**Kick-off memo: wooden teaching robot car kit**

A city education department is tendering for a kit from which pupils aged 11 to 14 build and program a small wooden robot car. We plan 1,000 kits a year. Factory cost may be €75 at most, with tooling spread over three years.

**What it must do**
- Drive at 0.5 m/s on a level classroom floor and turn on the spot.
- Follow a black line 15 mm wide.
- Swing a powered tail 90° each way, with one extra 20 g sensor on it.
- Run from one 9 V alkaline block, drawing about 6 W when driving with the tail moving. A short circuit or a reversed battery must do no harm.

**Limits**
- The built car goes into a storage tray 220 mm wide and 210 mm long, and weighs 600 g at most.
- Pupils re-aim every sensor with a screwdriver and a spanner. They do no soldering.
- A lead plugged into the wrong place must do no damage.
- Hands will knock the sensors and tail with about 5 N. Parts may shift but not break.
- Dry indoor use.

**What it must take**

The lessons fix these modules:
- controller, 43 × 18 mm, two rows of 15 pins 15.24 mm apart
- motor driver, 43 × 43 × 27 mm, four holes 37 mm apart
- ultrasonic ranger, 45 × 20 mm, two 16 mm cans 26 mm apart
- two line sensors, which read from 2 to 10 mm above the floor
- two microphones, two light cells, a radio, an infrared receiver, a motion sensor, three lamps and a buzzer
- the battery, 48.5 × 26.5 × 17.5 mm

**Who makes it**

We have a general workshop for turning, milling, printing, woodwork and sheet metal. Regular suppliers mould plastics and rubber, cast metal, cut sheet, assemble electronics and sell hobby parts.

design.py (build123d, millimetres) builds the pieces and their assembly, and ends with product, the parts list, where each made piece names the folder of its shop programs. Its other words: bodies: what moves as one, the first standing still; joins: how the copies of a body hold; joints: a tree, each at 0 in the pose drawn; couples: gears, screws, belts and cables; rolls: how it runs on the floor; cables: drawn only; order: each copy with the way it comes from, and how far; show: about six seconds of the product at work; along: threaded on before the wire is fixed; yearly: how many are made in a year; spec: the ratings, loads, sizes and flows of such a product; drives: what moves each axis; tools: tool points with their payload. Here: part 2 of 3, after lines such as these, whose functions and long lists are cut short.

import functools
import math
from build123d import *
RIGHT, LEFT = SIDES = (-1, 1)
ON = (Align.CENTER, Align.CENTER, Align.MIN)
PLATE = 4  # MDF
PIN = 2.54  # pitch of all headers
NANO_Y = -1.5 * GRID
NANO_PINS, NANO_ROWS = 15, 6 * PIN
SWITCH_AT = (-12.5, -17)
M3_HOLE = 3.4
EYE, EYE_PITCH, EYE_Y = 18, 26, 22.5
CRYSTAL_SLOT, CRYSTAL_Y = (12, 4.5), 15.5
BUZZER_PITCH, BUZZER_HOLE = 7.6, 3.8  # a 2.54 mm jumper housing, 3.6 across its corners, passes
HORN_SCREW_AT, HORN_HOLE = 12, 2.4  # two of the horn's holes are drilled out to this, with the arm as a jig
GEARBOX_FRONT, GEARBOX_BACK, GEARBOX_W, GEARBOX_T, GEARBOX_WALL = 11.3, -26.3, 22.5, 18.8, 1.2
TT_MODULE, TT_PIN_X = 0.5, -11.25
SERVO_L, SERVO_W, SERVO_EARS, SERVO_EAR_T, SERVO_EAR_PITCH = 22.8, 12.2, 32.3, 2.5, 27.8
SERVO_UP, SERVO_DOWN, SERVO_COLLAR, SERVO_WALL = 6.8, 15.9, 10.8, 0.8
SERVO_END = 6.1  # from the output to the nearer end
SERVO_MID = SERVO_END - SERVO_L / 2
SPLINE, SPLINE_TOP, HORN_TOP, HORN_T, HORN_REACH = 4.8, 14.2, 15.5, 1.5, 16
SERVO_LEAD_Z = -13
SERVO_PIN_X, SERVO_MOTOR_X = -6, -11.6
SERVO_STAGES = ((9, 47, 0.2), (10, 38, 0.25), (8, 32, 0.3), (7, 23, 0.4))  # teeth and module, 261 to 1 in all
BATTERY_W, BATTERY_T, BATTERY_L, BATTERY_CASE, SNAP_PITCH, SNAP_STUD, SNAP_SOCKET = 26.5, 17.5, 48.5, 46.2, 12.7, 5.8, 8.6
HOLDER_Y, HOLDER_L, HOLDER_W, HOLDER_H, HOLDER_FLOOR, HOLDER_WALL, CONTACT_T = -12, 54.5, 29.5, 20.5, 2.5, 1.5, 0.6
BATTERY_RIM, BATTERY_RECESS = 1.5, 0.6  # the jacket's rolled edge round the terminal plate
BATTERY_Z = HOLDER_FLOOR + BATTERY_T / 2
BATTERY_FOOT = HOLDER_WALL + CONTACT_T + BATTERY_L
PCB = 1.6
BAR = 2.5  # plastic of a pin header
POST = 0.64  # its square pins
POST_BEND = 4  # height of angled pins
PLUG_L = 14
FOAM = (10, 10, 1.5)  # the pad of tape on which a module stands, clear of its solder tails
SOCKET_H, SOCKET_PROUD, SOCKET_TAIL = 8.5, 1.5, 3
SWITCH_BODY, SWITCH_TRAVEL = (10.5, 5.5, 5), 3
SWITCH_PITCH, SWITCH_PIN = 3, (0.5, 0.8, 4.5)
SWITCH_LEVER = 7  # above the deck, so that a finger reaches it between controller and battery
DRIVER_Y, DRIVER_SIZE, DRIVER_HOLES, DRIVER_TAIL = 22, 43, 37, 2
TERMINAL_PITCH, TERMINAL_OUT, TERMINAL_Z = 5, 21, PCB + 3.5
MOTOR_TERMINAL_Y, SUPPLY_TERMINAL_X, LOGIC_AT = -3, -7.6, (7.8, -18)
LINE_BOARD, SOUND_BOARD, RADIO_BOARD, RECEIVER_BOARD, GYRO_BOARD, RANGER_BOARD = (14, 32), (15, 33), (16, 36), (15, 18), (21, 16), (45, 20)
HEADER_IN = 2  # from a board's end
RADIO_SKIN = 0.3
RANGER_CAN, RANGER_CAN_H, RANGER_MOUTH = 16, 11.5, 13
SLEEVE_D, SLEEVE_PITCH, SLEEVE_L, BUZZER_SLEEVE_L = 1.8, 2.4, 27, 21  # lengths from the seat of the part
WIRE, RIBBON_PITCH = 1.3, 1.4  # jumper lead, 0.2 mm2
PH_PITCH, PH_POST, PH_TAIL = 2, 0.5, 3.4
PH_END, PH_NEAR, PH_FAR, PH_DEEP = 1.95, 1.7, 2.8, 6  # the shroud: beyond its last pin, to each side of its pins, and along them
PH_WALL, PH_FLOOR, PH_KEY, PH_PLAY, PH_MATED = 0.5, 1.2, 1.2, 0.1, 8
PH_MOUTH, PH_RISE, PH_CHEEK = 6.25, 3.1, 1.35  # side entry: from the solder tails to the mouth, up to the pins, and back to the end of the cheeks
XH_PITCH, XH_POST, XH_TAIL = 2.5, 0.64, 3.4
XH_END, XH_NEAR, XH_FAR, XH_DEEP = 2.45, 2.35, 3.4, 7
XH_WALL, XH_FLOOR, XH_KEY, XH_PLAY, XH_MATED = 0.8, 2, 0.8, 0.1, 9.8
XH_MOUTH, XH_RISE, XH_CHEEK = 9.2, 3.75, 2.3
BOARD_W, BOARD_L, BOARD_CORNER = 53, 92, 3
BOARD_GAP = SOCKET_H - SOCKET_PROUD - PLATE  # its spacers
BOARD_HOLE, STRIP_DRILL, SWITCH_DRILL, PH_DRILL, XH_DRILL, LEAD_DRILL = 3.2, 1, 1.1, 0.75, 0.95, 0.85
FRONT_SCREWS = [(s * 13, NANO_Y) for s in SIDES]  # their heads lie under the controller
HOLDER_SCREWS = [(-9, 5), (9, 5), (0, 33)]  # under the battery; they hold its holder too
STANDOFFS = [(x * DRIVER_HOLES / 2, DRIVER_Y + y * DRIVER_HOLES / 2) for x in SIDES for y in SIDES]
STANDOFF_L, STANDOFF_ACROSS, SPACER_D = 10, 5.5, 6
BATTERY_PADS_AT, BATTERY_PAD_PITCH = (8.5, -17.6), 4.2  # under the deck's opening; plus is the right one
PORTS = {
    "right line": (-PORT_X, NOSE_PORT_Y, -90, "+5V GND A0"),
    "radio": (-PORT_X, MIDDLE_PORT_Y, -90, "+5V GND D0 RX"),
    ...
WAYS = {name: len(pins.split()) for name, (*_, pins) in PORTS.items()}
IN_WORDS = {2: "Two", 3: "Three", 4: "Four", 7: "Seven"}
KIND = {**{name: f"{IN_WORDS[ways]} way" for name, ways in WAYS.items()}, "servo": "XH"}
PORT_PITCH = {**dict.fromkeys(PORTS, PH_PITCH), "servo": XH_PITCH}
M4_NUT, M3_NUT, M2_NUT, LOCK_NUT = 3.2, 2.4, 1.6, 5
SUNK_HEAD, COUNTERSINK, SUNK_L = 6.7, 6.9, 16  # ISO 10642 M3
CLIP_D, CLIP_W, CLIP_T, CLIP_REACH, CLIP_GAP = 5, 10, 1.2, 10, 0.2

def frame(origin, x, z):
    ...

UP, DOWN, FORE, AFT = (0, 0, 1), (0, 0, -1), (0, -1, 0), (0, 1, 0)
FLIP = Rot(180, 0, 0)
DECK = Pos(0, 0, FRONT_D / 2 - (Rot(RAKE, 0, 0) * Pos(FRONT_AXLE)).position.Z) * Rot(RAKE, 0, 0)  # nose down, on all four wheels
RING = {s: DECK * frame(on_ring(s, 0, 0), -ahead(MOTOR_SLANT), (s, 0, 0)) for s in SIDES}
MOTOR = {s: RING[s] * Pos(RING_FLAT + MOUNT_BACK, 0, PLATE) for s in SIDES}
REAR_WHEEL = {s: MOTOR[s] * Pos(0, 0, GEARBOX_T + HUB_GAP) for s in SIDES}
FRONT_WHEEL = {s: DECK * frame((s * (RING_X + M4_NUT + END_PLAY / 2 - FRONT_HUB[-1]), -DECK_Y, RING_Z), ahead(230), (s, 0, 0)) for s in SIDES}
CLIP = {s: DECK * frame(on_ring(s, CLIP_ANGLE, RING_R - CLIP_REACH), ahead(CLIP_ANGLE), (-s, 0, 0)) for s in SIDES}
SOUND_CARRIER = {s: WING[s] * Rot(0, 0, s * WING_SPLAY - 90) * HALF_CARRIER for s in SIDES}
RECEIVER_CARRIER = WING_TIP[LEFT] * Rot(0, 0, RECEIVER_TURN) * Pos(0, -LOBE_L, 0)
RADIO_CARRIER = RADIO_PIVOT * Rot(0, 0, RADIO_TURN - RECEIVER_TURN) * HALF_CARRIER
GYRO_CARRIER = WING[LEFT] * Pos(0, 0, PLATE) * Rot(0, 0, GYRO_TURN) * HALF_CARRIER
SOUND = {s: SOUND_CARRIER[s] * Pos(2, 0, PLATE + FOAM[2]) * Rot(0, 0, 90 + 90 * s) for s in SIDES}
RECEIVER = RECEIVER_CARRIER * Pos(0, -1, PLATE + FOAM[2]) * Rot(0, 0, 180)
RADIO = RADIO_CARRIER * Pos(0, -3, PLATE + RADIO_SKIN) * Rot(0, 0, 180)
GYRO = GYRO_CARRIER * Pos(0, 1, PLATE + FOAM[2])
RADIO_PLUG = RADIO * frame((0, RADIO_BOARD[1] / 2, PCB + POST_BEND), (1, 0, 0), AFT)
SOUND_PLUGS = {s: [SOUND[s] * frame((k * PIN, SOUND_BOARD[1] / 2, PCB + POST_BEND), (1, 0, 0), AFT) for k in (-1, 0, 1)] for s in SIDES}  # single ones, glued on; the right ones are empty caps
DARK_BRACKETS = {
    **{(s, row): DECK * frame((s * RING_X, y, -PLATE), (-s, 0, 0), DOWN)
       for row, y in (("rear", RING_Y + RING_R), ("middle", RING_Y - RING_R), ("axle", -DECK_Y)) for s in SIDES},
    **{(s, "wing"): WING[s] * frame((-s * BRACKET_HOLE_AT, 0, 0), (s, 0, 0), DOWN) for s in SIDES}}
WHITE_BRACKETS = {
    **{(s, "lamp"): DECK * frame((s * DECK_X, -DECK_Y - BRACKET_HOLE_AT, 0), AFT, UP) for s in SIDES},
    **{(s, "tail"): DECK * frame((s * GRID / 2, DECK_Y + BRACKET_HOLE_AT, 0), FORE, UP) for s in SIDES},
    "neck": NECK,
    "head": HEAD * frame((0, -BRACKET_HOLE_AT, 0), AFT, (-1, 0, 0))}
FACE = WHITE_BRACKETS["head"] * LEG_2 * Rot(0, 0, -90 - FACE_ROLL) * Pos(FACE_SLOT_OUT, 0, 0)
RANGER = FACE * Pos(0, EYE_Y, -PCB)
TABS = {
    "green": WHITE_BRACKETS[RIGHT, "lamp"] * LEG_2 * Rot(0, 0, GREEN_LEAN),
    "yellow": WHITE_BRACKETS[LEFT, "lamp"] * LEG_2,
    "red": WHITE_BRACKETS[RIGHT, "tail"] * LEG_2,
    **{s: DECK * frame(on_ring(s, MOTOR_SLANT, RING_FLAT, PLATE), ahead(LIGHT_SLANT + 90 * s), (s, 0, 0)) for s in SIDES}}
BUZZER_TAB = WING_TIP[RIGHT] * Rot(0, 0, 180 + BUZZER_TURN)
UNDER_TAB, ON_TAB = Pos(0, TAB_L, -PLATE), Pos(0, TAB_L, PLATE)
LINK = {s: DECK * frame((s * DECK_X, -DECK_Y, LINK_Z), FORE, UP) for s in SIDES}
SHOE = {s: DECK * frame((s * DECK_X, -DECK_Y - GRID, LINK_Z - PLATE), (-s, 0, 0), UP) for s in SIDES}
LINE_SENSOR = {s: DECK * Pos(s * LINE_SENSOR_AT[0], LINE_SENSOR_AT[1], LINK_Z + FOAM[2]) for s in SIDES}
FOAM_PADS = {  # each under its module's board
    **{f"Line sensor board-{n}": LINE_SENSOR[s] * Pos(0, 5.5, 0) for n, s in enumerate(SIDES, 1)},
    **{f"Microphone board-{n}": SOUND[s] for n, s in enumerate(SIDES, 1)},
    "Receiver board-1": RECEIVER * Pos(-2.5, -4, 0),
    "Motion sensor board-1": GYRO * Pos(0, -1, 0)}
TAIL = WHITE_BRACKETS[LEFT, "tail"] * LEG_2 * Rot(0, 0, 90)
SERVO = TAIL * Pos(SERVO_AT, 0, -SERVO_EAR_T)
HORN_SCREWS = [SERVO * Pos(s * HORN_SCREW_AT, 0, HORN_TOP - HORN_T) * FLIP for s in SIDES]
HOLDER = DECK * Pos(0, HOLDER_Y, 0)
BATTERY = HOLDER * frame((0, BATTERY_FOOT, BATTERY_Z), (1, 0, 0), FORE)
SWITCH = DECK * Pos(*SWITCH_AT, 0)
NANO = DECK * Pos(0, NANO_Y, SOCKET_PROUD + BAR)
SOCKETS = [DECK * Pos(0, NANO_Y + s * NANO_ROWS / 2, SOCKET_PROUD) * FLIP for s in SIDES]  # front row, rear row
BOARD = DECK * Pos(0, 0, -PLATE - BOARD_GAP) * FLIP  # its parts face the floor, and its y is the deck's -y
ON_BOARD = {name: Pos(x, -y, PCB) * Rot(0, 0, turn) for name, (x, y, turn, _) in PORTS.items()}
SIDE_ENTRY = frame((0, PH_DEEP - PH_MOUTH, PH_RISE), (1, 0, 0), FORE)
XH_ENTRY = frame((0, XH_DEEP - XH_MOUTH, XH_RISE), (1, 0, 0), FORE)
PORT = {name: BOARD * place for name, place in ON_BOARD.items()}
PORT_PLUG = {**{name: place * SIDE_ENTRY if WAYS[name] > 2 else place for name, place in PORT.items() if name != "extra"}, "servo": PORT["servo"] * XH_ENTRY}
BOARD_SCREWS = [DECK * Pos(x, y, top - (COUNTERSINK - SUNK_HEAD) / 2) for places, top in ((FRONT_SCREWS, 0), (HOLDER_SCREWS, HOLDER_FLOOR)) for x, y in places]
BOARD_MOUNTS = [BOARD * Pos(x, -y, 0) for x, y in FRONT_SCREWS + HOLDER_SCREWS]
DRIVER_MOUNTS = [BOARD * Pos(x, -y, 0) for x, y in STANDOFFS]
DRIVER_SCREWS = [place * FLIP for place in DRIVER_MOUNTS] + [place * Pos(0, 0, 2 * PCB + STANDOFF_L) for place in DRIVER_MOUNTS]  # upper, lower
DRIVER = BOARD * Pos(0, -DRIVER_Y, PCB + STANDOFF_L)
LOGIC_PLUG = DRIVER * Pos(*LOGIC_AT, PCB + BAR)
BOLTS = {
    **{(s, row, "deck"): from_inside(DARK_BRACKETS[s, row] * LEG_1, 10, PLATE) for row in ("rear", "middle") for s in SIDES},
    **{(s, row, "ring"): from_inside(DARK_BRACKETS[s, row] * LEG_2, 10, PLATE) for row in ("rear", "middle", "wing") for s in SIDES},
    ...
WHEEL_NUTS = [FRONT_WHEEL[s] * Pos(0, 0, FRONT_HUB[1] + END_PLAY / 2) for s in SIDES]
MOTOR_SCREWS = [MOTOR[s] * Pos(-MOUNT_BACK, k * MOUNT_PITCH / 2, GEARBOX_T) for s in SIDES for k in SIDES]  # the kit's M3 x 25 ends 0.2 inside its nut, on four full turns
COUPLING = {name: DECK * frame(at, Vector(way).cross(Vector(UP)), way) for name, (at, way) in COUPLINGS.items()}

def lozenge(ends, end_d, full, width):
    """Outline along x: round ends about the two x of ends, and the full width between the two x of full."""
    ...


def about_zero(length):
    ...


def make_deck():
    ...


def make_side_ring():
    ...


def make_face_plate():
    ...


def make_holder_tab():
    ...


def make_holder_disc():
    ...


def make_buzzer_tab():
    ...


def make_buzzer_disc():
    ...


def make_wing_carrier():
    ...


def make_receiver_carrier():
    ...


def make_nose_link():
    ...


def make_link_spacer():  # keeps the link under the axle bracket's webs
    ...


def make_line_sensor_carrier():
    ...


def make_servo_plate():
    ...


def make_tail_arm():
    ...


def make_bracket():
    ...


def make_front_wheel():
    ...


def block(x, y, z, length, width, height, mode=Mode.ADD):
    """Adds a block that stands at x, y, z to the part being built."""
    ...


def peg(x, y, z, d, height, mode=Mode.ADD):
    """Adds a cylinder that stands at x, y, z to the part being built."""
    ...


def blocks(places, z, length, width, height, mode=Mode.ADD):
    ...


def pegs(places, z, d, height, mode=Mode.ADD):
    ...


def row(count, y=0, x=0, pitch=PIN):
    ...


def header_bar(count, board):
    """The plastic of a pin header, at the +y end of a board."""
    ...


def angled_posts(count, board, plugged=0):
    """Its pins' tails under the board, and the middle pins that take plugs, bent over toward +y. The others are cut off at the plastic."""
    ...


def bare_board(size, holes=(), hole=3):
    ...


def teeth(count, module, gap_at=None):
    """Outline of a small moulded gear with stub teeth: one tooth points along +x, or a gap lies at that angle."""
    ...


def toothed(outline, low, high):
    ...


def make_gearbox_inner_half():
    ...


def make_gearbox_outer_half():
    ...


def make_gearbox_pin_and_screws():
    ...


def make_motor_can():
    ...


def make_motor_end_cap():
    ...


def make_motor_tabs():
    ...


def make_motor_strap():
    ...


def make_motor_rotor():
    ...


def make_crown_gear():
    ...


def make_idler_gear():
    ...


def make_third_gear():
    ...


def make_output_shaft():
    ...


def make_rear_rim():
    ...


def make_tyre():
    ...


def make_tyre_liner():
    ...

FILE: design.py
# ---------------------------------------------------------------- micro servo
SERVO_SCREWS = [(SERVO_END - 1.4, 1.4 - SERVO_W / 2), (SERVO_END - SERVO_L + 1.4, SERVO_W / 2 - 1.4)]


def make_servo_case():
    height = SERVO_UP + SERVO_DOWN
    with BuildPart() as case:
        with BuildSketch(Plane.XY.offset(-SERVO_DOWN)):
            with Locations((SERVO_MID, 0)):
                RectangleRounded(SERVO_L, SERVO_W, 0.6)
        extrude(amount=height)
        for z in (3.5 - SERVO_DOWN, -2):  # seams between floor, middle and lid
            block(SERVO_MID, 0, z, SERVO_L + 1, SERVO_W + 1, 0.25, Mode.SUBTRACT)
            block(SERVO_MID, 0, z, SERVO_L - 0.5, SERVO_W - 0.5, 0.25)
        with BuildSketch():
            with Locations((SERVO_MID, 0)):
                RectangleRounded(SERVO_EARS, SERVO_W, 1)
                with GridLocations(SERVO_EAR_PITCH, 0, 2, 1):
                    Circle(1, mode=Mode.SUBTRACT)
                with GridLocations(SERVO_EARS, 0, 2, 1):
                    Rectangle(4, 1, mode=Mode.SUBTRACT)
        extrude(amount=SERVO_EAR_T)
        for x, d in ((0, 11.8), (SERVO_PIN_X, 5.6)):
            peg(x, 0, SERVO_UP, d, SERVO_COLLAR - SERVO_UP)  # covers of the last two gears
        block(SERVO_MID, 0, SERVO_WALL, SERVO_L - 2 * SERVO_WALL, SERVO_W - 2 * SERVO_WALL, SERVO_UP - 2 * SERVO_WALL, Mode.SUBTRACT)  # gear room
        for x, d in ((0, 10.4), (SERVO_PIN_X, 4)):
            peg(x, 0, SERVO_UP - 1, d, SERVO_COLLAR - SERVO_UP + 1 - SERVO_WALL, Mode.SUBTRACT)
        block(SERVO_MID, 0, SERVO_WALL - SERVO_DOWN, SERVO_L - 2 * SERVO_WALL, SERVO_W - 2 * SERVO_WALL, SERVO_DOWN - SERVO_WALL, Mode.SUBTRACT)  # motor room
        pegs(SERVO_SCREWS, SERVO_WALL - SERVO_DOWN, 2.2, 2)
        peg(0, 0, SERVO_UP, SPLINE + 0.1, 5, Mode.SUBTRACT)
        peg(0, 0, -1, 1.4, 2, Mode.SUBTRACT)
        peg(SERVO_MOTOR_X, 0, -1, 1.4, 2, Mode.SUBTRACT)
        peg(SERVO_PIN_X, 0, 0.2, 1, SERVO_COLLAR - 0.6, Mode.SUBTRACT)
        block(SERVO_END, 0, SERVO_LEAD_Z - 1, 2, 3 * WIRE + 0.8, 2, Mode.SUBTRACT)  # where the lead comes out
    return case.part


def make_servo_pin_and_screws():
    with BuildPart() as steel:
        peg(SERVO_PIN_X, 0, 0.2, 1, SERVO_COLLAR - 0.6)
        pegs(SERVO_SCREWS, -SERVO_DOWN - 0.5, 2.2, 0.5)
    return steel.part


def make_servo_motor():
    with BuildPart() as motor:
        peg(SERVO_MOTOR_X, 0, -12, 8, 12)
        peg(SERVO_MOTOR_X, 0, -10.5, 5.4, 9.5, Mode.SUBTRACT)
        peg(SERVO_MOTOR_X, 0, -11.5, 1.06, 12, Mode.SUBTRACT)
    return motor.part


def make_servo_rotor():
    with BuildPart() as rotor:
        peg(0, 0, -11.4, 1, 12.4)
        peg(0, 0, -10.4, 5, 9.3)
        toothed(teeth(SERVO_STAGES[0][0], SERVO_STAGES[0][2]), 1, 2.4)
    return rotor.part


def make_servo_potentiometer():
    with BuildPart() as pot:
        peg(0, 0, -4.5, 9.5, 4.5)
        peg(0, 0, -3, 1.4, 3, Mode.SUBTRACT)
        blocks(row(3, pitch=2.5), SERVO_LEAD_Z + 0.4, 0.8, 0.4, -SERVO_LEAD_Z - 4.9)  # its three legs
    return pot.part


def make_servo_board():
    with BuildPart() as board:
        block(-1.5, 0, SERVO_LEAD_Z - 0.4, 10, 7, 0.8)
        block(-1.5, 0, SERVO_LEAD_Z - 1.6, 5, 4, 1.2)  # control chip
    return board.part


def servo_gear(stage, on_pin, levels):
    """The wheel of one stage with the pinion of the next; levels: the wheel's underside, its top, and the pinion's top."""
    (_, wheel, module), (pinion, _, next_module) = SERVO_STAGES[stage:stage + 2]
    with BuildPart() as gear:
        toothed(teeth(wheel, module, None if on_pin and stage else 180), *levels[:2])
        toothed(teeth(pinion, next_module, None if on_pin else 180), *levels[1:])
        peg(0, 0, 0, 1.06 if on_pin else 1.36, SERVO_COLLAR, Mode.SUBTRACT)
    return gear.part


def make_servo_first_gear():
    return servo_gear(0, True, (0.9, 2.2, 4))


def make_servo_second_gear():
    return servo_gear(1, False, (2.5, 3.8, 6.1))


def make_servo_third_gear():
    return servo_gear(2, True, (4.1, 5.7, SERVO_COLLAR - SERVO_WALL - 0.1))


def make_servo_output():
    with BuildPart() as output:
        peg(0, 0, -2.9, 1.3, 9.1)  # the potentiometer's shaft
        peg(0, 0, SERVO_WALL + 0.1, 2.4, 1.5)
        toothed(teeth(*SERVO_STAGES[3][1:], 180), 6.2, SERVO_COLLAR - SERVO_WALL - 0.1)
        peg(0, 0, 9, SPLINE, SPLINE_TOP - 9)  # 21-tooth spline
    return output.part


def make_servo_horn():
    outline = lozenge(about_zero(2 * HORN_REACH - 4.5), 4.5, about_zero(1), 7)
    with BuildPart() as horn:
        peg(0, 0, SERVO_COLLAR + 0.5, 7, HORN_TOP - SERVO_COLLAR - 0.5)
        extrude(Pos(0, 0, HORN_TOP) * outline, amount=HORN_T, dir=DOWN)
        peg(0, 0, SERVO_COLLAR, SPLINE, SPLINE_TOP - SERVO_COLLAR, Mode.SUBTRACT)
        pegs(row(2, pitch=2 * HORN_SCREW_AT), HORN_TOP - HORN_T, HORN_HOLE, HORN_T, Mode.SUBTRACT)
        peg(0, 0, HORN_TOP, 3.6, 1.2)
    return horn.part


# ---------------------------------------------------------------- supply
def make_battery():
    plate = BATTERY_CASE - BATTERY_RECESS
    with BuildPart() as battery:
        with BuildSketch():
            RectangleRounded(BATTERY_W, BATTERY_T, 2.5)
        extrude(amount=BATTERY_CASE)
        fillet(battery.faces().filter_by(Axis.Z).edges(), 1)  # the rolled rims
        with BuildSketch(Plane.XY.offset(plate)):
            RectangleRounded(BATTERY_W - 2 * BATTERY_RIM, BATTERY_T - 2 * BATTERY_RIM, 1)
        extrude(amount=BATTERY_RECESS, mode=Mode.SUBTRACT)
        pegs(row(2, pitch=SNAP_PITCH), plate, SNAP_STUD, BATTERY_L - plate)
        with BuildSketch(Plane.XY.offset(plate)):  # minus: the six-sided socket
            with Locations((-SNAP_PITCH / 2, 0)):
                RegularPolygon(SNAP_SOCKET / 2, 6)
        extrude(amount=BATTERY_L - plate)
        peg(-SNAP_PITCH / 2, 0, BATTERY_CASE + 0.5, SNAP_STUD, 2, Mode.SUBTRACT)
    return battery.part


SNAP_FACE = frame((0, HOLDER_WALL, BATTERY_Z), (1, 0, 0), AFT)


def make_battery_holder():
    tongue = make_battery_holder_tongue()
    with BuildPart() as tray:
        block(0, HOLDER_L / 2, 0, HOLDER_W, HOLDER_L, HOLDER_FLOOR)
        block(0, HOLDER_WALL / 2, 0, HOLDER_W, HOLDER_WALL, HOLDER_H)
        for x in (-HOLDER_W / 2, HOLDER_W / 2 - 1.2):
            with BuildSketch(Plane.YZ.offset(x)):  # side cheeks
                Polygon((0, 0), (26, 0), (26, HOLDER_FLOOR), (HOLDER_WALL, HOLDER_H), (0, HOLDER_H), align=None)
            extrude(amount=1.2)
        with Locations(SNAP_FACE):
            pegs(row(2, pitch=SNAP_PITCH), -HOLDER_WALL, 2.4, HOLDER_WALL, Mode.SUBTRACT)
        add(tongue, mode=Mode.SUBTRACT)
        with Locations(*[(x, y - HOLDER_Y, HOLDER_FLOOR) for x, y in HOLDER_SCREWS]):
            CounterSinkHole(M3_HOLE / 2, COUNTERSINK / 2, counter_sink_angle=90)
    return tray.part


def make_battery_holder_tongue():
    with BuildPart() as tongue:  # springs back against the battery's foot
        block(0, BATTERY_FOOT + 0.7, 0, 20, 1.4, HOLDER_FLOOR + 14)
        block(0, BATTERY_FOOT - 1, 0, 20, 4, 1)  # its root in the floor
    return tongue.part


def make_battery_holder_contacts():
    snaps = row(2, pitch=SNAP_PITCH)
    with BuildPart() as contacts:
        with Locations(SNAP_FACE):
            pegs(snaps, 0, 8.2, CONTACT_T)
            peg(*snaps[0], CONTACT_T, SNAP_STUD + 0.04, 1.6)  # stud for minus
            peg(*snaps[1], CONTACT_T, 8.2, 1.6)  # socket for plus
            peg(*snaps[1], CONTACT_T, SNAP_STUD - 0.04, 1.6, Mode.SUBTRACT)
            pegs(snaps, -HOLDER_WALL, 2.4, HOLDER_WALL)
            pegs(snaps, -HOLDER_WALL - 0.4, 3.6, 0.4)  # rivets
            pegs(snaps, -HOLDER_WALL - 0.4, 1.8, 1.5, Mode.SUBTRACT)
        blocks(row(2, -0.8, pitch=SNAP_PITCH), 1.5, 1.8, 1.6, 1)  # solder lugs
    return contacts.part


def make_switch_body():
    length, width, height = SWITCH_BODY
    with BuildPart() as body:
        block(0, 0, -height, length, width, height)
        with BuildSketch():
            RectangleRounded(19.5, width, 1)
            with GridLocations(15, 0, 2, 1):
                Circle(1.1, mode=Mode.SUBTRACT)
        extrude(amount=0.5)
        block(0, 0, -0.5, 3 + SWITCH_TRAVEL, 3.1, 1, Mode.SUBTRACT)
        block(0, 0, -2, 6 + SWITCH_TRAVEL, 3.1, 1.6, Mode.SUBTRACT)
        blocks(row(3, pitch=SWITCH_PITCH), -height - SWITCH_PIN[2], *SWITCH_PIN)
    return body.part


def make_switch_lever():
    with BuildPart() as lever:
        block(-SWITCH_TRAVEL / 2, 0, -1.95, 6, 3, 1.5)
        block(-SWITCH_TRAVEL / 2, 0, -0.5, 3, 3, SWITCH_LEVER + 0.5)
    return lever.part


# ---------------------------------------------------------------- deck board and its sockets
def make_deck_board():
    drills = {
        BOARD_HOLE: FRONT_SCREWS + HOLDER_SCREWS + STANDOFFS,
        STRIP_DRILL: [p for s in SIDES for p in row(NANO_PINS, NANO_Y + s * NANO_ROWS / 2)],
        SWITCH_DRILL: row(3, SWITCH_AT[1], SWITCH_AT[0], SWITCH_PITCH),
        LEAD_DRILL: row(2, BATTERY_PADS_AT[1], BATTERY_PADS_AT[0], BATTERY_PAD_PITCH)}
    with BuildPart() as board:
        with BuildSketch():
            RectangleRounded(BOARD_W, BOARD_L, BOARD_CORNER)
        extrude(amount=PCB)
        for drill, places in drills.items():
            with Locations(*[(x, -y, PCB) for x, y in places]):
                Hole(drill / 2)
        for name, place in ON_BOARD.items():
            with Locations(place), GridLocations(PORT_PITCH[name], 0, WAYS[name], 1):
                Hole((XH_DRILL if KIND[name] == "XH" else PH_DRILL) / 2)
    return board.part


def keyed_socket(ways):
    """A JST PH socket on z = 0: top entry with two ways, side entry with more."""
    pins, length = row(ways, pitch=PH_PITCH), (ways - 1) * PH_PITCH + 2 * PH_END
    middle, width = (PH_NEAR - PH_FAR) / 2, PH_NEAR + PH_FAR
    with BuildPart() as socket:
        with Locations(SIDE_ENTRY if ways > 2 else Pos()):
            block(0, middle, 0, length, width, PH_DEEP)
            block(0, middle, PH_FLOOR, length - 2 * PH_WALL, width - 2 * PH_WALL, PH_DEEP, Mode.SUBTRACT)
            block(0, PH_NEAR, PH_FLOOR, PH_KEY + 2 * PH_PLAY, 4 * PH_WALL, PH_DEEP, Mode.SUBTRACT)  # slot for the plug's rib
            blocks(pins, PH_DEEP - PH_MOUTH - PH_POST / 2 if ways > 2 else 0, PH_POST, PH_POST, PH_DEEP - 0.5)
        if ways > 2:
            cheeks = row(2, (PH_CHEEK - PH_MOUTH) / 2, pitch=length - PH_WALL)
            blocks(cheeks, 0, PH_WALL, PH_CHEEK + PH_MOUTH, PH_RISE + PH_NEAR)
        blocks(pins, -PH_TAIL, PH_POST, PH_POST, PH_TAIL + PH_RISE * (ways > 2))
    return socket.part


def keyed_plug(ways):
    """A JST PH plug as it sits in its socket; its leads leave at the top."""
    pins, length = row(ways, pitch=PH_PITCH), (ways - 1) * PH_PITCH + 2 * PH_END
    middle, width, inset = (PH_NEAR - PH_FAR) / 2, PH_NEAR + PH_FAR, 2 * (PH_WALL + PH_PLAY)
    with BuildPart() as housing:
        block(0, middle, PH_FLOOR, length - inset, width - inset, PH_MATED - PH_FLOOR)
        chamfer(housing.faces().sort_by(Axis.Z)[0].edges(), 0.3)
        block(0, PH_NEAR - PH_WALL, 2 * PH_FLOOR, PH_KEY, 2 * PH_WALL, PH_MATED - 2 * PH_FLOOR)  # rib
        block(0, middle, PH_MATED - 1, length, width - inset, 1)  # ears to pull on
        blocks(pins, PH_FLOOR, PH_POST - 0.02, PH_POST - 0.02, PH_DEEP - PH_FLOOR, Mode.SUBTRACT)
    return housing.part


XH_PINS = row(WAYS["servo"], pitch=XH_PITCH)
XH_RIBS = [(x, XH_NEAR - XH_WALL / 2 - XH_PLAY) for x, _ in (XH_PINS[0], XH_PINS[-1])]
XH_L, XH_W, XH_MIDDLE = 2 * (XH_PINS[-1][0] + XH_END), XH_NEAR + XH_FAR, (XH_NEAR - XH_FAR) / 2


def make_xh_keyed_socket():
    """JST S3B-XH-A, on z = 0."""
    with BuildPart() as socket:
        with Locations(XH_ENTRY):
            block(0, XH_MIDDLE, 0, XH_L, XH_W, XH_DEEP)
            block(0, XH_MIDDLE, XH_FLOOR, XH_L - 2 * XH_WALL, XH_W - 2 * XH_WALL, XH_DEEP, Mode.SUBTRACT)
            blocks(XH_RIBS, XH_FLOOR, XH_KEY + 2 * XH_PLAY, 2 * XH_WALL, XH_DEEP, Mode.SUBTRACT)  # slots for the plug's ribs
            blocks(XH_PINS, XH_DEEP - XH_MOUTH - XH_POST / 2, XH_POST, XH_POST, XH_MOUTH - XH_POST)
        cheeks = row(2, (XH_CHEEK - XH_MOUTH) / 2, pitch=XH_L - XH_WALL)
        blocks(cheeks, 0, XH_WALL, XH_CHEEK + XH_MOUTH, XH_RISE + XH_NEAR)
        blocks(XH_PINS, -XH_TAIL, XH_POST, XH_POST, XH_TAIL + XH_RISE)
    return socket.part


def make_xh_keyed_plug():
    """JST XHP-3 as it sits in its socket; its leads leave at the top."""
    inset = 2 * (XH_WALL + XH_PLAY)
    with BuildPart() as housing:
        block(0, XH_MIDDLE, XH_FLOOR, XH_L - inset, XH_W - inset, XH_MATED - XH_FLOOR)
        chamfer(housing.faces().sort_by(Axis.Z)[0].edges(), 0.4)
        blocks(XH_RIBS, XH_FLOOR + 1, XH_KEY, XH_WALL, XH_MATED - XH_FLOOR - 1)  # ribs
        block(0, XH_MIDDLE, XH_MATED - 1, XH_L, XH_W - inset, 1)  # ears to pull on
        blocks(XH_PINS, XH_FLOOR, XH_POST - 0.02, XH_POST - 0.02, XH_DEEP - XH_FLOOR, Mode.SUBTRACT)
    return housing.part


def make_board_spacer():
    with BuildPart() as spacer:
        peg(0, 0, 0, SPACER_D, BOARD_GAP)
        chamfer(spacer.edges().filter_by(GeomType.CIRCLE), 0.2)
        peg(0, 0, 0, BOARD_HOLE, BOARD_GAP, Mode.SUBTRACT)
    return spacer.part


def make_driver_standoff():
    with BuildPart() as standoff:
        Cylinder(0.59 * STANDOFF_ACROSS, STANDOFF_L, align=ON)
        chamfer(standoff.edges().filter_by(GeomType.CIRCLE), 0.08 * STANDOFF_ACROSS)  # turned ends, which cut the hexagon's corners
        with BuildSketch():
            RegularPolygon(STANDOFF_ACROSS / 2, 6, major_radius=False, rotation=30)
        extrude(amount=STANDOFF_L, mode=Mode.INTERSECT)
        peg(0, 0, 0, 3, STANDOFF_L, Mode.SUBTRACT)  # M3, right through
    return standoff.part


# ---------------------------------------------------------------- controller: Arduino Nano, USB at -x
NANO_POSTS = [p for s in SIDES for p in row(NANO_PINS, s * NANO_ROWS / 2)]


def make_controller_board():
    with BuildPart() as board:
        add(bare_board((43.2, 17.8), [(x * 20.3, y * NANO_ROWS / 2) for x in SIDES for y in SIDES], 1.6))
        pegs(NANO_POSTS, 0, 1, PCB, Mode.SUBTRACT)
    return board.part


def make_controller_chips():
    with BuildPart() as chips:
        with Locations(Location((-2, 0, PCB), (0, 0, 45))):
            Box(7, 7, 1.2, align=ON)  # ATmega328P
        block(19, 0, PCB, 2 * PIN, 3 * PIN, BAR)  # programming header
        blocks([(0, s * NANO_ROWS / 2) for s in SIDES], -BAR, NANO_PINS * PIN, BAR, BAR)
        blocks(NANO_POSTS, -BAR, POST, POST, BAR, Mode.SUBTRACT)
        block(12, 0, -1.6, 6.5, 3.5, 1.6)  # regulator
        block(-8, 0, -1.6, 10, 4, 1.6)  # USB bridge
    return chips.part


def make_controller_metal():
    with BuildPart() as metal:
        block(-18.5, 0, PCB, 9, 7.7, 4)  # mini USB socket
        block(-19.5, 0, PCB + 0.4, 7, 6.9, 3.2, Mode.SUBTRACT)
        block(-19, 0, PCB + 1.8, 6, 5, 1)
        block(8, 0, PCB, 3.6, 6, 1.6)  # reset button
        block(8, 0, PCB + 1.6, 1.5, 3, 0.8)
        block(3.8, 4.2, PCB, 3.2, 1.3, 0.9)  # resonator
        blocks([(13, y) for y, _ in row(4, pitch=2.2)], PCB, 2, 1.2, 0.7)  # lamps
        for turn in range(45, 405, 90):
            with Locations(Location((-2, 0, 0), (0, 0, turn))):
                blocks(row(8, 4, pitch=0.8), PCB, 0.4, 1, 0.5)  # the processor's legs
        pegs(NANO_POSTS, PCB, 1.5, 0.9)  # solder joints
        pegs(NANO_POSTS, 0, 1, PCB)
        blocks(NANO_POSTS, -BAR - 6, POST, POST, BAR + 6)  # the programming header's pins are cut off at the plastic
    return metal.part


def make_socket_strip():
    tails = make_socket_tails()
    with BuildPart() as strip:
        Box(NANO_PINS * PIN, BAR, SOCKET_H, align=ON)
        blocks(row(NANO_PINS), 0, POST - 0.02, POST - 0.02, 6.5, Mode.SUBTRACT)
        add(tails, mode=Mode.SUBTRACT)
    return strip.part


def make_socket_tails():
    with BuildPart() as tails:
        blocks(row(NANO_PINS), 6, 1.6, 1.2, 1.5)  # the contacts, on which the controller's pins end
        blocks(row(NANO_PINS), SOCKET_H - 1, POST, POST, SOCKET_TAIL + 1)
    return tails.part


def plug(count):
    """A 2.54 mm jumper plug; its pins enter at z = 0, its leads leave at the top."""
    with BuildPart() as housing:
        Box(count * PIN - 0.04, PIN - 0.04, PLUG_L, align=ON)
        blocks(row(count), 0, POST - 0.02, POST - 0.02, 8, Mode.SUBTRACT)
        blocks([p for s in SIDES for p in row(count, s * (PIN - 0.04) / 2)], 6, 1.5, 0.6, 2.5, Mode.SUBTRACT)  # latch windows
    return housing.part


def make_plug_1():
    return plug(1)


def make_plug_4():
    return plug(4)


def make_lead_coupling():
    with BuildPart() as housing:
        Box(PIN, PIN, PLUG_L, align=ON)
        peg(0, 0, 0, WIRE + 0.2, PLUG_L, Mode.SUBTRACT)
        block(0, PIN / 2, 6, 1.5, 0.5, 2.5, Mode.SUBTRACT)  # latch window
    return housing.part


# ---------------------------------------------------------------- L298N motor driver module
def make_driver_board():
    return bare_board((DRIVER_SIZE, DRIVER_SIZE), [(x, DRIVER_Y - y) for x, y in STANDOFFS], BOARD_HOLE)


def make_driver_heat_sink():
    with BuildPart() as sink:
        block(0, DRIVER_SIZE / 2 - 8, PCB, 23, 16, 25)
        blocks(row(4, DRIVER_SIZE / 2 - 6.5, pitch=5.4), PCB, 4, 13, 25, Mode.SUBTRACT)  # between the fins
    return sink.part


def make_driver_chips():
    with BuildPart() as chips:
        block(0, DRIVER_SIZE / 2 - 18.3, PCB + 4, 20, 4.6, 16)  # the dual bridge
        blocks(row(8, DRIVER_SIZE / 2 - 19), PCB, 0.7, 0.5, 4)
        blocks([(s * 16.5, y) for s in SIDES for y, _ in row(4, x=9.5, pitch=3.1)], PCB, 4.3, 2.5, 2)  # flyback diodes
        block(8, -9, PCB, 6.5, 6, 2.3)  # 5 V regulator
        block(*LOGIC_AT, PCB, 6 * PIN, BAR, BAR)
        blocks([(LOGIC_AT[0] + s * 2.5 * PIN, LOGIC_AT[1] + PIN / 2) for s in SIDES], PCB + BAR, 2.4, 2 * PIN, 6)  # enable jumpers
    return chips.part

def make_driver_terminals():
    with BuildPart() as terminals:
        for place, poles in [(Pos(0, MOTOR_TERMINAL_Y) * Rot(0, 0, 90 * s), 2) for s in SIDES] + [(Pos(SUPPLY_TERMINAL_X, 0), 3)]:
            with Locations(place):
                block(0, 3.75 - TERMINAL_OUT, PCB, poles * TERMINAL_PITCH, 7.5, 10)
                pegs(row(poles, 3.75 - TERMINAL_OUT, pitch=TERMINAL_PITCH), PCB + 8.5, 3.6, 2, Mode.SUBTRACT)  # screw wells
                blocks(row(poles, -TERMINAL_OUT, pitch=TERMINAL_PITCH), TERMINAL_Z - 2, 3.6, 3, 4, Mode.SUBTRACT)  # mouths
    return terminals.part


def make_driver_metal():
    with BuildPart() as metal:
        pegs([(-7.5, -6), (0.5, -8)], PCB, 6.5, 8)  # capacitors
        blocks(row(4, LOGIC_AT[1], LOGIC_AT[0]), PCB + BAR, POST, POST, 6)
        tails = row(6, LOGIC_AT[1], LOGIC_AT[0]) + row(3, 3.75 - TERMINAL_OUT, SUPPLY_TERMINAL_X, TERMINAL_PITCH) + row(8, DRIVER_SIZE / 2 - 19)
        tails += [(s * (TERMINAL_OUT - 3.75), y) for s in SIDES for y, _ in row(2, x=MOTOR_TERMINAL_Y, pitch=TERMINAL_PITCH)]
        blocks(tails, -DRIVER_TAIL, POST, POST, DRIVER_TAIL)
    return metal.part


# ---------------------------------------------------------------- sensor modules; each has its header at +y
def make_ranger_board():
    return bare_board(RANGER_BOARD, [(x * 20.5, y * 8.3) for x in SIDES for y in SIDES], 1.6)


def make_ranger_metal():
    eyes, header_y = row(2, pitch=EYE_PITCH), RANGER_BOARD[1] / 2 - HEADER_IN
    with BuildPart() as metal:
        pegs(eyes, PCB, RANGER_CAN, RANGER_CAN_H)
        fillet(metal.edges().filter_by(GeomType.CIRCLE).group_by(Axis.Z)[-1], 0.5)
        pegs(eyes, PCB + 4, RANGER_MOUTH, RANGER_CAN_H, Mode.SUBTRACT)
        with Locations(*[(x, y, PCB + 4) for x, y in eyes]):
            Cone(1, 4, 4.5, align=ON)  # the transducers' cones
        with BuildSketch(Plane.XY.offset(PCB)):  # crystal
            with Locations((0, CRYSTAL_Y - EYE_Y)):
                SlotOverall(9.5, 3.4)
        extrude(amount=3.5)
        blocks(row(4, header_y), -POST_BEND, POST, POST, POST_BEND - BAR)
        blocks(row(4, header_y), -POST_BEND - POST / 2, POST, POST, POST)  # cut off at the bend, where the leads are soldered
    return metal.part


def make_ranger_chips():
    eyes = row(2, pitch=EYE_PITCH)
    with BuildPart() as chips:
        with BuildSketch(Plane.XY.offset(PCB + RANGER_CAN_H - 1)):  # wire gauze over the cans
            with Locations(*eyes):
                Circle(RANGER_MOUTH / 2)
            with Locations(*[(x + u, v) for x, _ in eyes for u, _ in row(11, pitch=1.1) for v, _ in row(11, pitch=1.1) if math.hypot(u, v) < 5.9]):
                Rectangle(0.65, 0.65, mode=Mode.SUBTRACT)
        extrude(amount=0.3)
        with BuildSketch(Plane.XY.offset(PCB + 4)):  # dark lining
            with Locations(*eyes):
                Circle(RANGER_MOUTH / 2)
                Circle(4.2, mode=Mode.SUBTRACT)
        extrude(amount=RANGER_CAN_H - 5.2)
        block(0, RANGER_BOARD[1] / 2 - HEADER_IN, -BAR, 4 * PIN, BAR, BAR)
        blocks([(-14, 0), (0, -4), (14, 0)], -1.6, 4, 8.7, 1.6)
    return chips.part


COMPARATOR_AT, TRIMMER_AT, OPTIC_Y = (3.8, -1), (-3.3, -0.8), -11.7
TRIMMER_W, TRIMMER_H, TRIMMER_ROTOR, TRIMMER_TICKS = 6.8, 4.8, 3.2, 12


def trimmer(x, y):
    with BuildPart() as pot:
        block(x, y, PCB, TRIMMER_W, TRIMMER_W, TRIMMER_H)
        with Locations((x, y, PCB + TRIMMER_H)):
            peg(0, 0, -1, TRIMMER_ROTOR, 1, Mode.SUBTRACT)
            with PolarLocations(TRIMMER_ROTOR / 2 + 0.8, TRIMMER_TICKS):
                Box(0.9, 0.25, 0.3, mode=Mode.SUBTRACT)  # the ticks that it is set by
    return pot.part


def comparator_body():
    block(*COMPARATOR_AT, PCB, 5, 4, 1.6)
    peg(COMPARATOR_AT[0] + 1.7, COMPARATOR_AT[1] + 1.1, PCB + 1.4, 0.7, 0.2, Mode.SUBTRACT)  # dimple at pin 1


def comparator_parts():
    """The comparator's legs, its resistors, two lamps, and the trimmer's rotor with its cross slot."""
    blocks([p for s in SIDES for p in row(4, COMPARATOR_AT[1] + s * 2.6, COMPARATOR_AT[0], 1.27)], PCB, 0.45, 1.2, 0.9)
    blocks(row(5, -7, pitch=2.6), PCB, 1.2, 2, 0.6)
    block(3, 4.2, PCB, 2, 1.2, 0.6)
    blocks(row(2, 8, pitch=8.6), PCB, 1.3, 2.4, 0.8)
    with Locations((*TRIMMER_AT, PCB + TRIMMER_H)):
        peg(0, 0, -1, TRIMMER_ROTOR, 1)
        for size in ((2.6, 0.6), (0.6, 2.6)):
            block(0, 0, -0.6, *size, 0.6, Mode.SUBTRACT)


def make_foam_pad():  # it hangs from z = 0
    with BuildPart() as pad:
        block(0, 0, -FOAM[2], *FOAM)
    return pad.part


def make_line_sensor_board():
    return bare_board(LINE_BOARD, [(0, 8.3)])


def make_line_sensor_trimmer():
    return trimmer(*TRIMMER_AT)


def make_line_sensor_chips():
    with BuildPart() as chips:
        header_bar(4, LINE_BOARD)
        comparator_body()
        with BuildSketch(Plane.XY.offset(-3)):  # TCRT5000 reflective sensor
            with Locations((0, OPTIC_Y)):
                RectangleRounded(10.2, 5.8, 0.8)
        extrude(amount=-4.5)
        block(0, OPTIC_Y, -9, 1, 5.8, 1.5)
        pegs(row(2, OPTIC_Y, pitch=4.6), -8.8, 2.9, 1.3)
    return chips.part


def make_line_sensor_metal():
    legs = [p for s in SIDES for p in row(2, OPTIC_Y + s * PIN / 2, pitch=4.8)]
    with BuildPart() as metal:
        angled_posts(4, LINE_BOARD)
        comparator_parts()
        blocks(legs, -3, 0.5, 0.5, 3)
        with Locations(*[(x, y, PCB) for x, y in legs]):
            Cone(0.9, 0.3, 1.2, align=ON)  # solder joints
    return metal.part


CAPSULE = frame((0, -SOUND_BOARD[1] / 2 - 1.3, PCB / 2), (1, 0, 0), FORE)


def make_microphone_board():
    return bare_board(SOUND_BOARD, [(0, 8.3)])


def make_microphone_trimmer():
    return trimmer(*TRIMMER_AT)


def make_microphone_chips():
    with BuildPart() as chips:
        header_bar(3, SOUND_BOARD)
        comparator_body()
        with Locations(CAPSULE):
            peg(0, 0, 6.5, 8.8, 0.3)  # cloth over the sound port
    return chips.part


def make_microphone_metal():
    with BuildPart() as metal:
        with Locations(CAPSULE):
            peg(0, 0, 0, 9.7, 6.5)  # electret capsule
        fillet(metal.edges().filter_by(GeomType.CIRCLE), 0.4)
        blocks(row(2, -SOUND_BOARD[1] / 2 + 0.5), PCB, 0.6, 3.8, 0.6)
        angled_posts(3, SOUND_BOARD, 3)
        comparator_parts()
    return metal.part


RADIO_CARD_Y, RADIO_CARD = -4.5, (13, 27, 0.8)


def make_radio_board():
    return bare_board(RADIO_BOARD)


def make_radio_card():
    with BuildPart() as card:
        block(0, RADIO_CARD_Y, PCB, *RADIO_CARD)
    return card.part


def make_radio_chips():
    with BuildPart() as chips:
        header_bar(6, RADIO_BOARD)
        blocks([(0, RADIO_CARD_Y - 2), (0, RADIO_CARD_Y + 7)], PCB + RADIO_CARD[2], 8, 6, 0.8)
    return chips.part


def make_radio_metal():
    with BuildPart() as metal:
        angled_posts(6, RADIO_BOARD, 4)
        blocks([(s * 7, y) for s in SIDES for y, _ in row(13, x=RADIO_CARD_Y + 3.5, pitch=1.5)], PCB, 1, 0.9, 0.8)  # the card's solder joints
    return metal.part


def make_radio_sleeve():
    with BuildPart() as sleeve:
        with BuildSketch(Plane.XZ.offset(RADIO_BOARD[1] / 2)):
            for skin, mode in ((RADIO_SKIN, Mode.ADD), (0, Mode.SUBTRACT)):
                half = RADIO_BOARD[0] / 2 + skin
                Polygon((-half, -skin), (half, -skin), (half, 2.3 + skin), (4.5, 3.3 + skin), (-4.5, 3.3 + skin), (-half, 2.3 + skin), align=None, mode=mode)
        extrude(amount=4 - RADIO_BOARD[1])
    return sleeve.part


def make_receiver_board():
    return bare_board(RECEIVER_BOARD)


def make_receiver_chips():
    with BuildPart() as chips:
        header_bar(3, RECEIVER_BOARD)
        block(4.5, 1, PCB, 1.2, 2, 0.6)
    return chips.part


def make_receiver_metal():
    with BuildPart() as metal:
        angled_posts(3, RECEIVER_BOARD)
        blocks(row(3, -2), PCB, 0.5, 0.5, 1)
        block(0, -2, PCB + 1, 7, 3.4, 7.3)  # shield of the 38 kHz receiver
        fillet(metal.edges().group_by(Axis.Z)[-1].filter_by(Axis.Y), 0.8)
        with Locations(frame((0, -3.7, PCB + 4.5), (1, 0, 0), FORE)):
            Cone(2.2, 1.2, 1.6, align=ON)  # its lens
    return metal.part


def make_motion_sensor_board():
    return bare_board(GYRO_BOARD, row(2, -5.3, pitch=15.2))


def make_motion_sensor_chips():
    with BuildPart() as chips:
        header_bar(8, GYRO_BOARD)
        block(0, -0.5, PCB, 4, 4, 0.9)  # MPU-6050
        block(6.5, 0.5, PCB, 2.9, 1.6, 1.1)
    return chips.part


def make_motion_sensor_metal():
    with BuildPart() as metal:
        angled_posts(8, GYRO_BOARD)
        blocks(row(3, 0.5, -6.5, 1.8), PCB, 0.9, 1.8, 0.6)
    return metal.part


# ---------------------------------------------------------------- lamps; z = 0 is their seat
def make_led():
    with BuildPart() as led:
        peg(0, 0, 0, 5.8, 1)
        peg(0, 0, 1, 5, 5.1)
        with Locations((0, 0, 6.1)):
            Sphere(2.5)
        blocks(row(2, pitch=SLEEVE_PITCH), -4, 0.5, 0.5, 4)
    return led.part


def make_photoresistor():
    with BuildPart() as cell:
        with BuildSketch():
            Circle(2.75)
            Rectangle(6, 4.6, mode=Mode.INTERSECT)
        extrude(amount=2)
        pegs(row(2, pitch=3.4), 2, 1, 0.3)  # the ends of its leads
        blocks(row(2, pitch=SLEEVE_PITCH), -4, 0.5, 0.5, 4)
    return cell.part


def make_sleeved_leads():
    with BuildPart() as sleeves:
        pegs(row(2, pitch=SLEEVE_PITCH), -SLEEVE_L, SLEEVE_D, SLEEVE_L - 4)
    return sleeves.part


def make_buzzer():
    with BuildPart() as buzzer:
        peg(0, 0, 0, 12, 9.2)
        chamfer(buzzer.faces().sort_by(Axis.Z)[-1].edges(), 0.3)
        peg(0, 0, 7.2, 2, 2, Mode.SUBTRACT)  # sound port
        pegs(row(2, pitch=BUZZER_PITCH), -BUZZER_SLEEVE_L, 2.2, BUZZER_SLEEVE_L)  # its sleeved leads
    return buzzer.part


# ---------------------------------------------------------------- fasteners
def pan_screw(d, length, head_d, head_h):
    with BuildPart() as screw:
        peg(0, 0, 0, head_d, head_h)
        fillet(screw.faces().sort_by(Axis.Z)[-1].edges(), 0.55 * head_h)
        peg(0, 0, -length, d, length)
        chamfer(screw.faces().sort_by(Axis.Z)[0].edges(), 0.12 * d)
        for turn in (0, 90):
            with BuildSketch(Plane.XZ.rotated((0, 0, turn))):  # cross recess
                Polygon((-0.3 * head_d, head_h), (-0.1 * head_d, 0.3 * head_h), (0.1 * head_d, 0.3 * head_h), (0.3 * head_d, head_h), align=None)
            extrude(amount=0.06 * head_d, both=True, mode=Mode.SUBTRACT)
    return screw.part


def make_m4_screw(length):
    return pan_screw(4, length, 8, 3.1)


def make_m3_screw():
    return pan_screw(3, 25, 5.6, 2.4)


def make_driver_screw():
    return pan_screw(3, 6, 5.6, 2.4)


def make_board_screw():
    with BuildPart() as screw:
        peg(0, 0, -SUNK_L, 3, SUNK_L)
        chamfer(screw.faces().sort_by(Axis.Z)[0].edges(), 0.3)
        Cone(1.5, SUNK_HEAD / 2, SUNK_HEAD / 2 - 1.5, align=(Align.CENTER, Align.CENTER, Align.MAX))
        with BuildSketch():
            RegularPolygon(1, 6, major_radius=False)
        extrude(amount=-1.1, mode=Mode.SUBTRACT)
    return screw.part


def make_horn_screw():
    return pan_screw(2, 8, 4, 1.6)


def nut(d, across, height, collar=0):
    corner = across / math.sqrt(3)
    bevel = 0.8 * (corner - across / 2)
    with BuildPart() as body:
        with BuildSketch():
            RegularPolygon(corner, 6)
        extrude(amount=height)
        with BuildSketch(Plane.XZ):
            Polygon((0, 0), (across / 2 - 0.05, 0), (corner + 0.05, bevel), (corner + 0.05, height - bevel), (across / 2 - 0.05, height), (0, height), align=None)
        revolve(axis=Axis.Z, mode=Mode.INTERSECT)
        if collar:
            peg(0, 0, height, across - 0.4, collar)
            fillet(body.faces().sort_by(Axis.Z)[-1].edges(), 0.6)
        peg(0, 0, 0, d, height + collar, Mode.SUBTRACT)
    return body.part


def make_m4_nut():
    return nut(4, 7, M4_NUT)


def make_m3_nut():
    return nut(3, 5.5, M3_NUT)


def make_horn_nut():
    return nut(2, 4, M2_NUT)


def make_lock_nut():
    return nut(4, 7, M4_NUT, LOCK_NUT - M4_NUT)


def make_p_clip():
    r, bend = (CLIP_D + CLIP_T) / 2, 1 + CLIP_T / 2  # to the middle of the band
    loop_z, leg_z, end = r + CLIP_T / 2, 1.5 * CLIP_T + CLIP_GAP, CLIP_REACH + CLIP_W / 2
    fall = math.asin((loop_z - leg_z - bend) / (r + bend))
    bend_x = (r + bend) * math.cos(fall)
    with BuildPart() as band:
        with BuildLine(Plane.XZ) as path:
            Line((end, CLIP_T / 2), (0, CLIP_T / 2))
            CenterArc((0, loop_z), r, -90, -270 - math.degrees(fall))
            CenterArc((bend_x, leg_z + bend), bend, 180 - math.degrees(fall), 90 + math.degrees(fall))
            Line((bend_x, leg_z), (end, leg_z))
        with BuildSketch(Plane(origin=(end, 0, CLIP_T / 2), x_dir=(0, 1, 0), z_dir=(-1, 0, 0))):
            Rectangle(CLIP_W, CLIP_T)
        sweep(path=path.line)
        peg(CLIP_REACH, 0, 0, 4.4, 4, Mode.SUBTRACT)
        fillet(band.edges().filter_by(Axis.Z).group_by(Axis.X)[-1], 0.4 * CLIP_W)
    return band.part


def copies(piece, places):
    return [place * piece for place in (places.values() if isinstance(places, dict) else places)]


def of_kind(kind):
    return [name for name in PORTS if KIND[name] == kind]


def keyed_sockets(ways):
    return copies(keyed_socket(ways), [PORT[name] for name in of_kind(f"{IN_WORDS[ways]} way")])


def keyed_plugs(ways):
    return copies(keyed_plug(ways), [PORT_PLUG[name] for name in of_kind(f"{IN_WORDS[ways]} way") if name in PORT_PLUG])


def screws(length):
    return copies(make_m4_screw(length), [place for place, size, _ in BOLTS.values() if size == length])


if __name__ == "__main__":
    dark, white = make_bracket(), make_bracket()
    on_pin = [place * Pos(TT_PIN_X, 0, 0) for place in MOTOR.values()]
    assembly = Compound(children=[
        DECK * Pos(0, 0, -PLATE) * make_deck(),  # Deck-1
        *copies(make_side_ring(), RING),  # Side ring
        FACE * make_face_plate(),  # Face plate-1
        *copies(make_holder_tab(), TABS),  # Holder tab
        *copies(make_holder_disc(), [place * UNDER_TAB for place in TABS.values()]),  # Holder disc
        BUZZER_TAB * make_buzzer_tab(),  # Buzzer tab-1
        BUZZER_TAB * UNDER_TAB * make_buzzer_disc(),  # Buzzer disc-1
        *copies(make_wing_carrier(), [*SOUND_CARRIER.values(), RADIO_CARRIER * Rot(0, 0, 180), GYRO_CARRIER]),  # Wing carrier
        RECEIVER_CARRIER * make_receiver_carrier(),  # Receiver carrier-1
        *copies(make_nose_link(), LINK),  # Nose link
        *copies(make_link_spacer(), [LINK[s] * Pos(0, 0, PLATE) for s in SIDES]),  # Link spacer
        *copies(make_line_sensor_carrier(), SHOE),  # Line sensor carrier
        TAIL * make_servo_plate(),  # Servo plate-1
        SERVO * Pos(0, 0, HORN_TOP) * make_tail_arm(),  # Tail arm-1
        *copies(dark, DARK_BRACKETS),  # Dark bracket
        *copies(white, WHITE_BRACKETS),  # White bracket
        *copies(make_front_wheel(), FRONT_WHEEL),  # Front wheel
        *copies(make_rear_rim(), REAR_WHEEL),  # Rear rim
        *copies(make_tyre(), REAR_WHEEL),  # Tyre
        *copies(make_tyre_liner(), REAR_WHEEL),  # Tyre liner
        *copies(make_gearbox_inner_half(), MOTOR),  # Gearbox inner half
        *copies(make_gearbox_outer_half(), MOTOR),  # Gearbox outer half
        *copies(make_gearbox_pin_and_screws(), MOTOR),  # Gearbox pin and screws
        *copies(make_motor_can(), MOTOR),  # Motor can
        *copies(make_motor_end_cap(), MOTOR),  # Motor end cap
        *copies(make_motor_tabs(), MOTOR),  # Motor tabs
        *copies(make_motor_strap(), MOTOR),  # Motor strap
        *copies(make_motor_rotor(), MOTOR),  # Motor rotor
        *copies(make_crown_gear(), on_pin),  # Crown gear
        *copies(make_idler_gear(), MOTOR),  # Idler gear
        *copies(make_third_gear(), on_pin),  # Third gear
        *copies(make_output_shaft(), MOTOR),  # Output shaft
        SERVO * make_servo_case(),  # Servo case-1
        SERVO * make_servo_pin_and_screws(),  # Servo pin and screws-1
        SERVO * make_servo_motor(),  # Servo motor-1
        SERVO * make_servo_potentiometer(),  # Servo potentiometer-1
        SERVO * make_servo_board(),  # Servo board-1
        SERVO * Pos(SERVO_MOTOR_X, 0, 0) * make_servo_rotor(),  # Servo rotor-1
        SERVO * Pos(SERVO_PIN_X, 0, 0) * make_servo_first_gear(),  # Servo first gear-1
        SERVO * make_servo_second_gear(),  # Servo second gear-1
        SERVO * Pos(SERVO_PIN_X, 0, 0) * make_servo_third_gear(),  # Servo third gear-1
        SERVO * make_servo_output(),  # Servo output-1
        SERVO * make_servo_horn(),  # Servo horn-1
        BATTERY * make_battery(),  # Battery-1
        HOLDER * make_battery_holder(),  # Battery holder-1
        HOLDER * make_battery_holder_tongue(),  # Battery holder tongue-1
        HOLDER * make_battery_holder_contacts(),  # Battery holder contacts-1
        SWITCH * make_switch_body(),  # Switch body-1
        SWITCH * make_switch_lever(),  # Switch lever-1
        NANO * make_controller_board(),  # Controller board-1
        NANO * make_controller_chips(),  # Controller chips-1
        NANO * make_controller_metal(),  # Controller metal-1
        *copies(make_socket_strip(), SOCKETS),  # Socket strip
        *copies(make_socket_tails(), SOCKETS),  # Socket tails
        BOARD * make_deck_board(),  # Deck board-1
        *keyed_sockets(2),  # Two way keyed socket
        *keyed_sockets(3),  # Three way keyed socket
        *keyed_sockets(4),  # Four way keyed socket
        *keyed_sockets(7),  # Seven way keyed socket
        PORT["servo"] * make_xh_keyed_socket(),  # XH keyed socket-1
        *keyed_plugs(2),  # Two way keyed plug
        *keyed_plugs(3),  # Three way keyed plug
        *keyed_plugs(4),  # Four way keyed plug
        *keyed_plugs(7),  # Seven way keyed plug
        PORT_PLUG["servo"] * make_xh_keyed_plug(),  # XH keyed plug-1
        *copies(make_board_spacer(), [place * FLIP for place in BOARD_MOUNTS]),  # Board spacer
        *copies(make_board_screw(), BOARD_SCREWS),  # Board screw
        *copies(make_driver_standoff(), [place * Pos(0, 0, PCB) for place in DRIVER_MOUNTS]),  # Driver standoff
        *copies(make_driver_screw(), DRIVER_SCREWS),  # Driver screw
        DRIVER * make_driver_board(),  # Driver board-1
        DRIVER * make_driver_heat_sink(),  # Driver heat sink-1
        DRIVER * make_driver_chips(),  # Driver chips-1
        DRIVER * make_driver_terminals(),  # Driver terminals-1
        DRIVER * make_driver_metal(),  # Driver metal-1
        *copies(make_plug_4(), [LOGIC_PLUG, RADIO_PLUG]),  # Four way plug
        *copies(make_plug_1(), SOUND_PLUGS[RIGHT] + SOUND_PLUGS[LEFT]),  # Single plug
        *copies(make_lead_coupling(), COUPLING),  # Lead coupling
        *copies(make_foam_pad(), FOAM_PADS),  # Foam pad
        RANGER * make_ranger_board(),  # Ranger board-1
        RANGER * make_ranger_metal(),  # Ranger metal-1
        RANGER * make_ranger_chips(),  # Ranger chips-1
        *copies(make_line_sensor_board(), LINE_SENSOR),  # Line sensor board
        *copies(make_line_sensor_trimmer(), LINE_SENSOR),  # Line sensor trimmer
        *copies(make_line_sensor_chips(), LINE_SENSOR),  # Line sensor chips
        *copies(make_line_sensor_metal(), LINE_SENSOR),  # Line sensor metal
        *copies(make_microphone_board(), SOUND),  # Microphone board
        *copies(make_microphone_trimmer(), SOUND),  # Microphone trimmer
        *copies(make_microphone_chips(), SOUND),  # Microphone chips
        *copies(make_microphone_metal(), SOUND),  # Microphone metal
        RADIO * make_radio_board(),  # Radio board-1
        RADIO * make_radio_card(),  # Radio card-1
        RADIO * make_radio_chips(),  # Radio chips-1
        RADIO * make_radio_metal(),  # Radio metal-1
        RADIO * make_radio_sleeve(),  # Radio sleeve-1
        RECEIVER * make_receiver_board(),  # Receiver board-1
        RECEIVER * make_receiver_chips(),  # Receiver chips-1
        RECEIVER * make_receiver_metal(),  # Receiver metal-1
        GYRO * make_motion_sensor_board(),  # Motion sensor board-1
        GYRO * make_motion_sensor_chips(),  # Motion sensor chips-1
        GYRO * make_motion_sensor_metal(),  # Motion sensor metal-1
        TABS["green"] * ON_TAB * make_led(),  # Green LED-1
        TABS["green"] * ON_TAB * make_sleeved_leads(),  # Green sleeves-1
        TABS["yellow"] * ON_TAB * make_led(),  # Yellow LED-1
        TABS["yellow"] * ON_TAB * make_sleeved_leads(),  # Yellow sleeves-1
        TABS["red"] * ON_TAB * make_led(),  # Red LED-1
        TABS["red"] * ON_TAB * make_sleeved_leads(),  # Red sleeves-1
        *copies(make_photoresistor(), [TABS[s] * ON_TAB for s in SIDES]),  # Photoresistor
        *copies(make_sleeved_leads(), [TABS[s] * ON_TAB for s in SIDES]),  # Photoresistor sleeves
        BUZZER_TAB * ON_TAB * make_buzzer(),  # Buzzer-1
        *screws(10),  # Screw M4x10
        *screws(15),  # Screw M4x15
        *screws(20),  # Screw M4x20
        *screws(30),  # Screw M4x30
        *copies(make_m4_nut(), [place * Pos(0, 0, -grip - M4_NUT) for place, _, grip in BOLTS.values()]),  # Nut M4
        *copies(make_lock_nut(), WHEEL_NUTS),  # Lock nut M4
        *copies(make_m3_screw(), MOTOR_SCREWS),  # Screw M3x25
        *copies(make_m3_nut(), [place * Pos(0, 0, -GEARBOX_T - PLATE - M3_NUT) for place in MOTOR_SCREWS] + [place * Pos(0, 0, PCB) for place in BOARD_MOUNTS]),  # Nut M3
        *copies(make_horn_screw(), HORN_SCREWS),  # Horn screw
        *copies(make_horn_nut(), [place * Pos(0, 0, -HORN_T - PLATE - M2_NUT) for place in HORN_SCREWS]),  # Horn nut
        *copies(make_p_clip(), CLIP),  # Cable clip
    ])


# ---------------------------------------------------------------- product
def unit(bought, **parts):
    """The parts of one bought unit: name = (material, finish, grams)."""
    return {name.replace("_", " "): {"bought": bought, "material": material, "finish": finish, "grams": grams} for name, (material, finish, grams) in parts.items()}


def folder(name):
    return name.lower().replace(" ", "_")


BLACK, WHITE, YELLOW, TIN = "black plastic", "white plastic", "#e8c818 plastic", "nickel"
BOARD_BLUE, PART_BLUE = "#14508a paint", "#1c74c4 plastic"
PLATES = ("Deck", "Side ring", "Face plate", "Holder tab", "Holder disc", "Buzzer tab", "Buzzer disc", "Wing carrier", "Receiver carrier",
          "Nose link", "Link spacer", "Line sensor carrier", "Servo plate", "Tail arm")
UNITS = {
    "wheel": unit("robot wheel 65 x 26 for TT gear motors, rubber tyre on a foam liner",
                  Rear_rim=("abs", YELLOW, 13), Tyre=("rubber", "black rubber", 20), Tyre_liner=("foam", "grey foam", 1)),
    "motor": unit("TT gear motor with 1:48 gearbox, 3-6 V, 200 rpm, 0.078 N m, shaft on both sides",
                  Gearbox_inner_half=("abs", YELLOW, 4), Gearbox_outer_half=("abs", YELLOW, 4), Gearbox_pin_and_screws=("steel", "steel", 1),
                  Motor_can=("zinc steel", "zinc steel", 10.5), Motor_end_cap=("pa6", BLACK, 1), Motor_tabs=("brass", TIN, 0.04), Motor_strap=("pvc", "#d8d8d4 plastic", 0.4),
                  Motor_rotor=("steel", "steel", 6), Crown_gear=("pom", WHITE, 0.5), Idler_gear=("pom", WHITE, 1), Third_gear=("pom", WHITE, 0.7), Output_shaft=("nylon", WHITE, 1.3)),
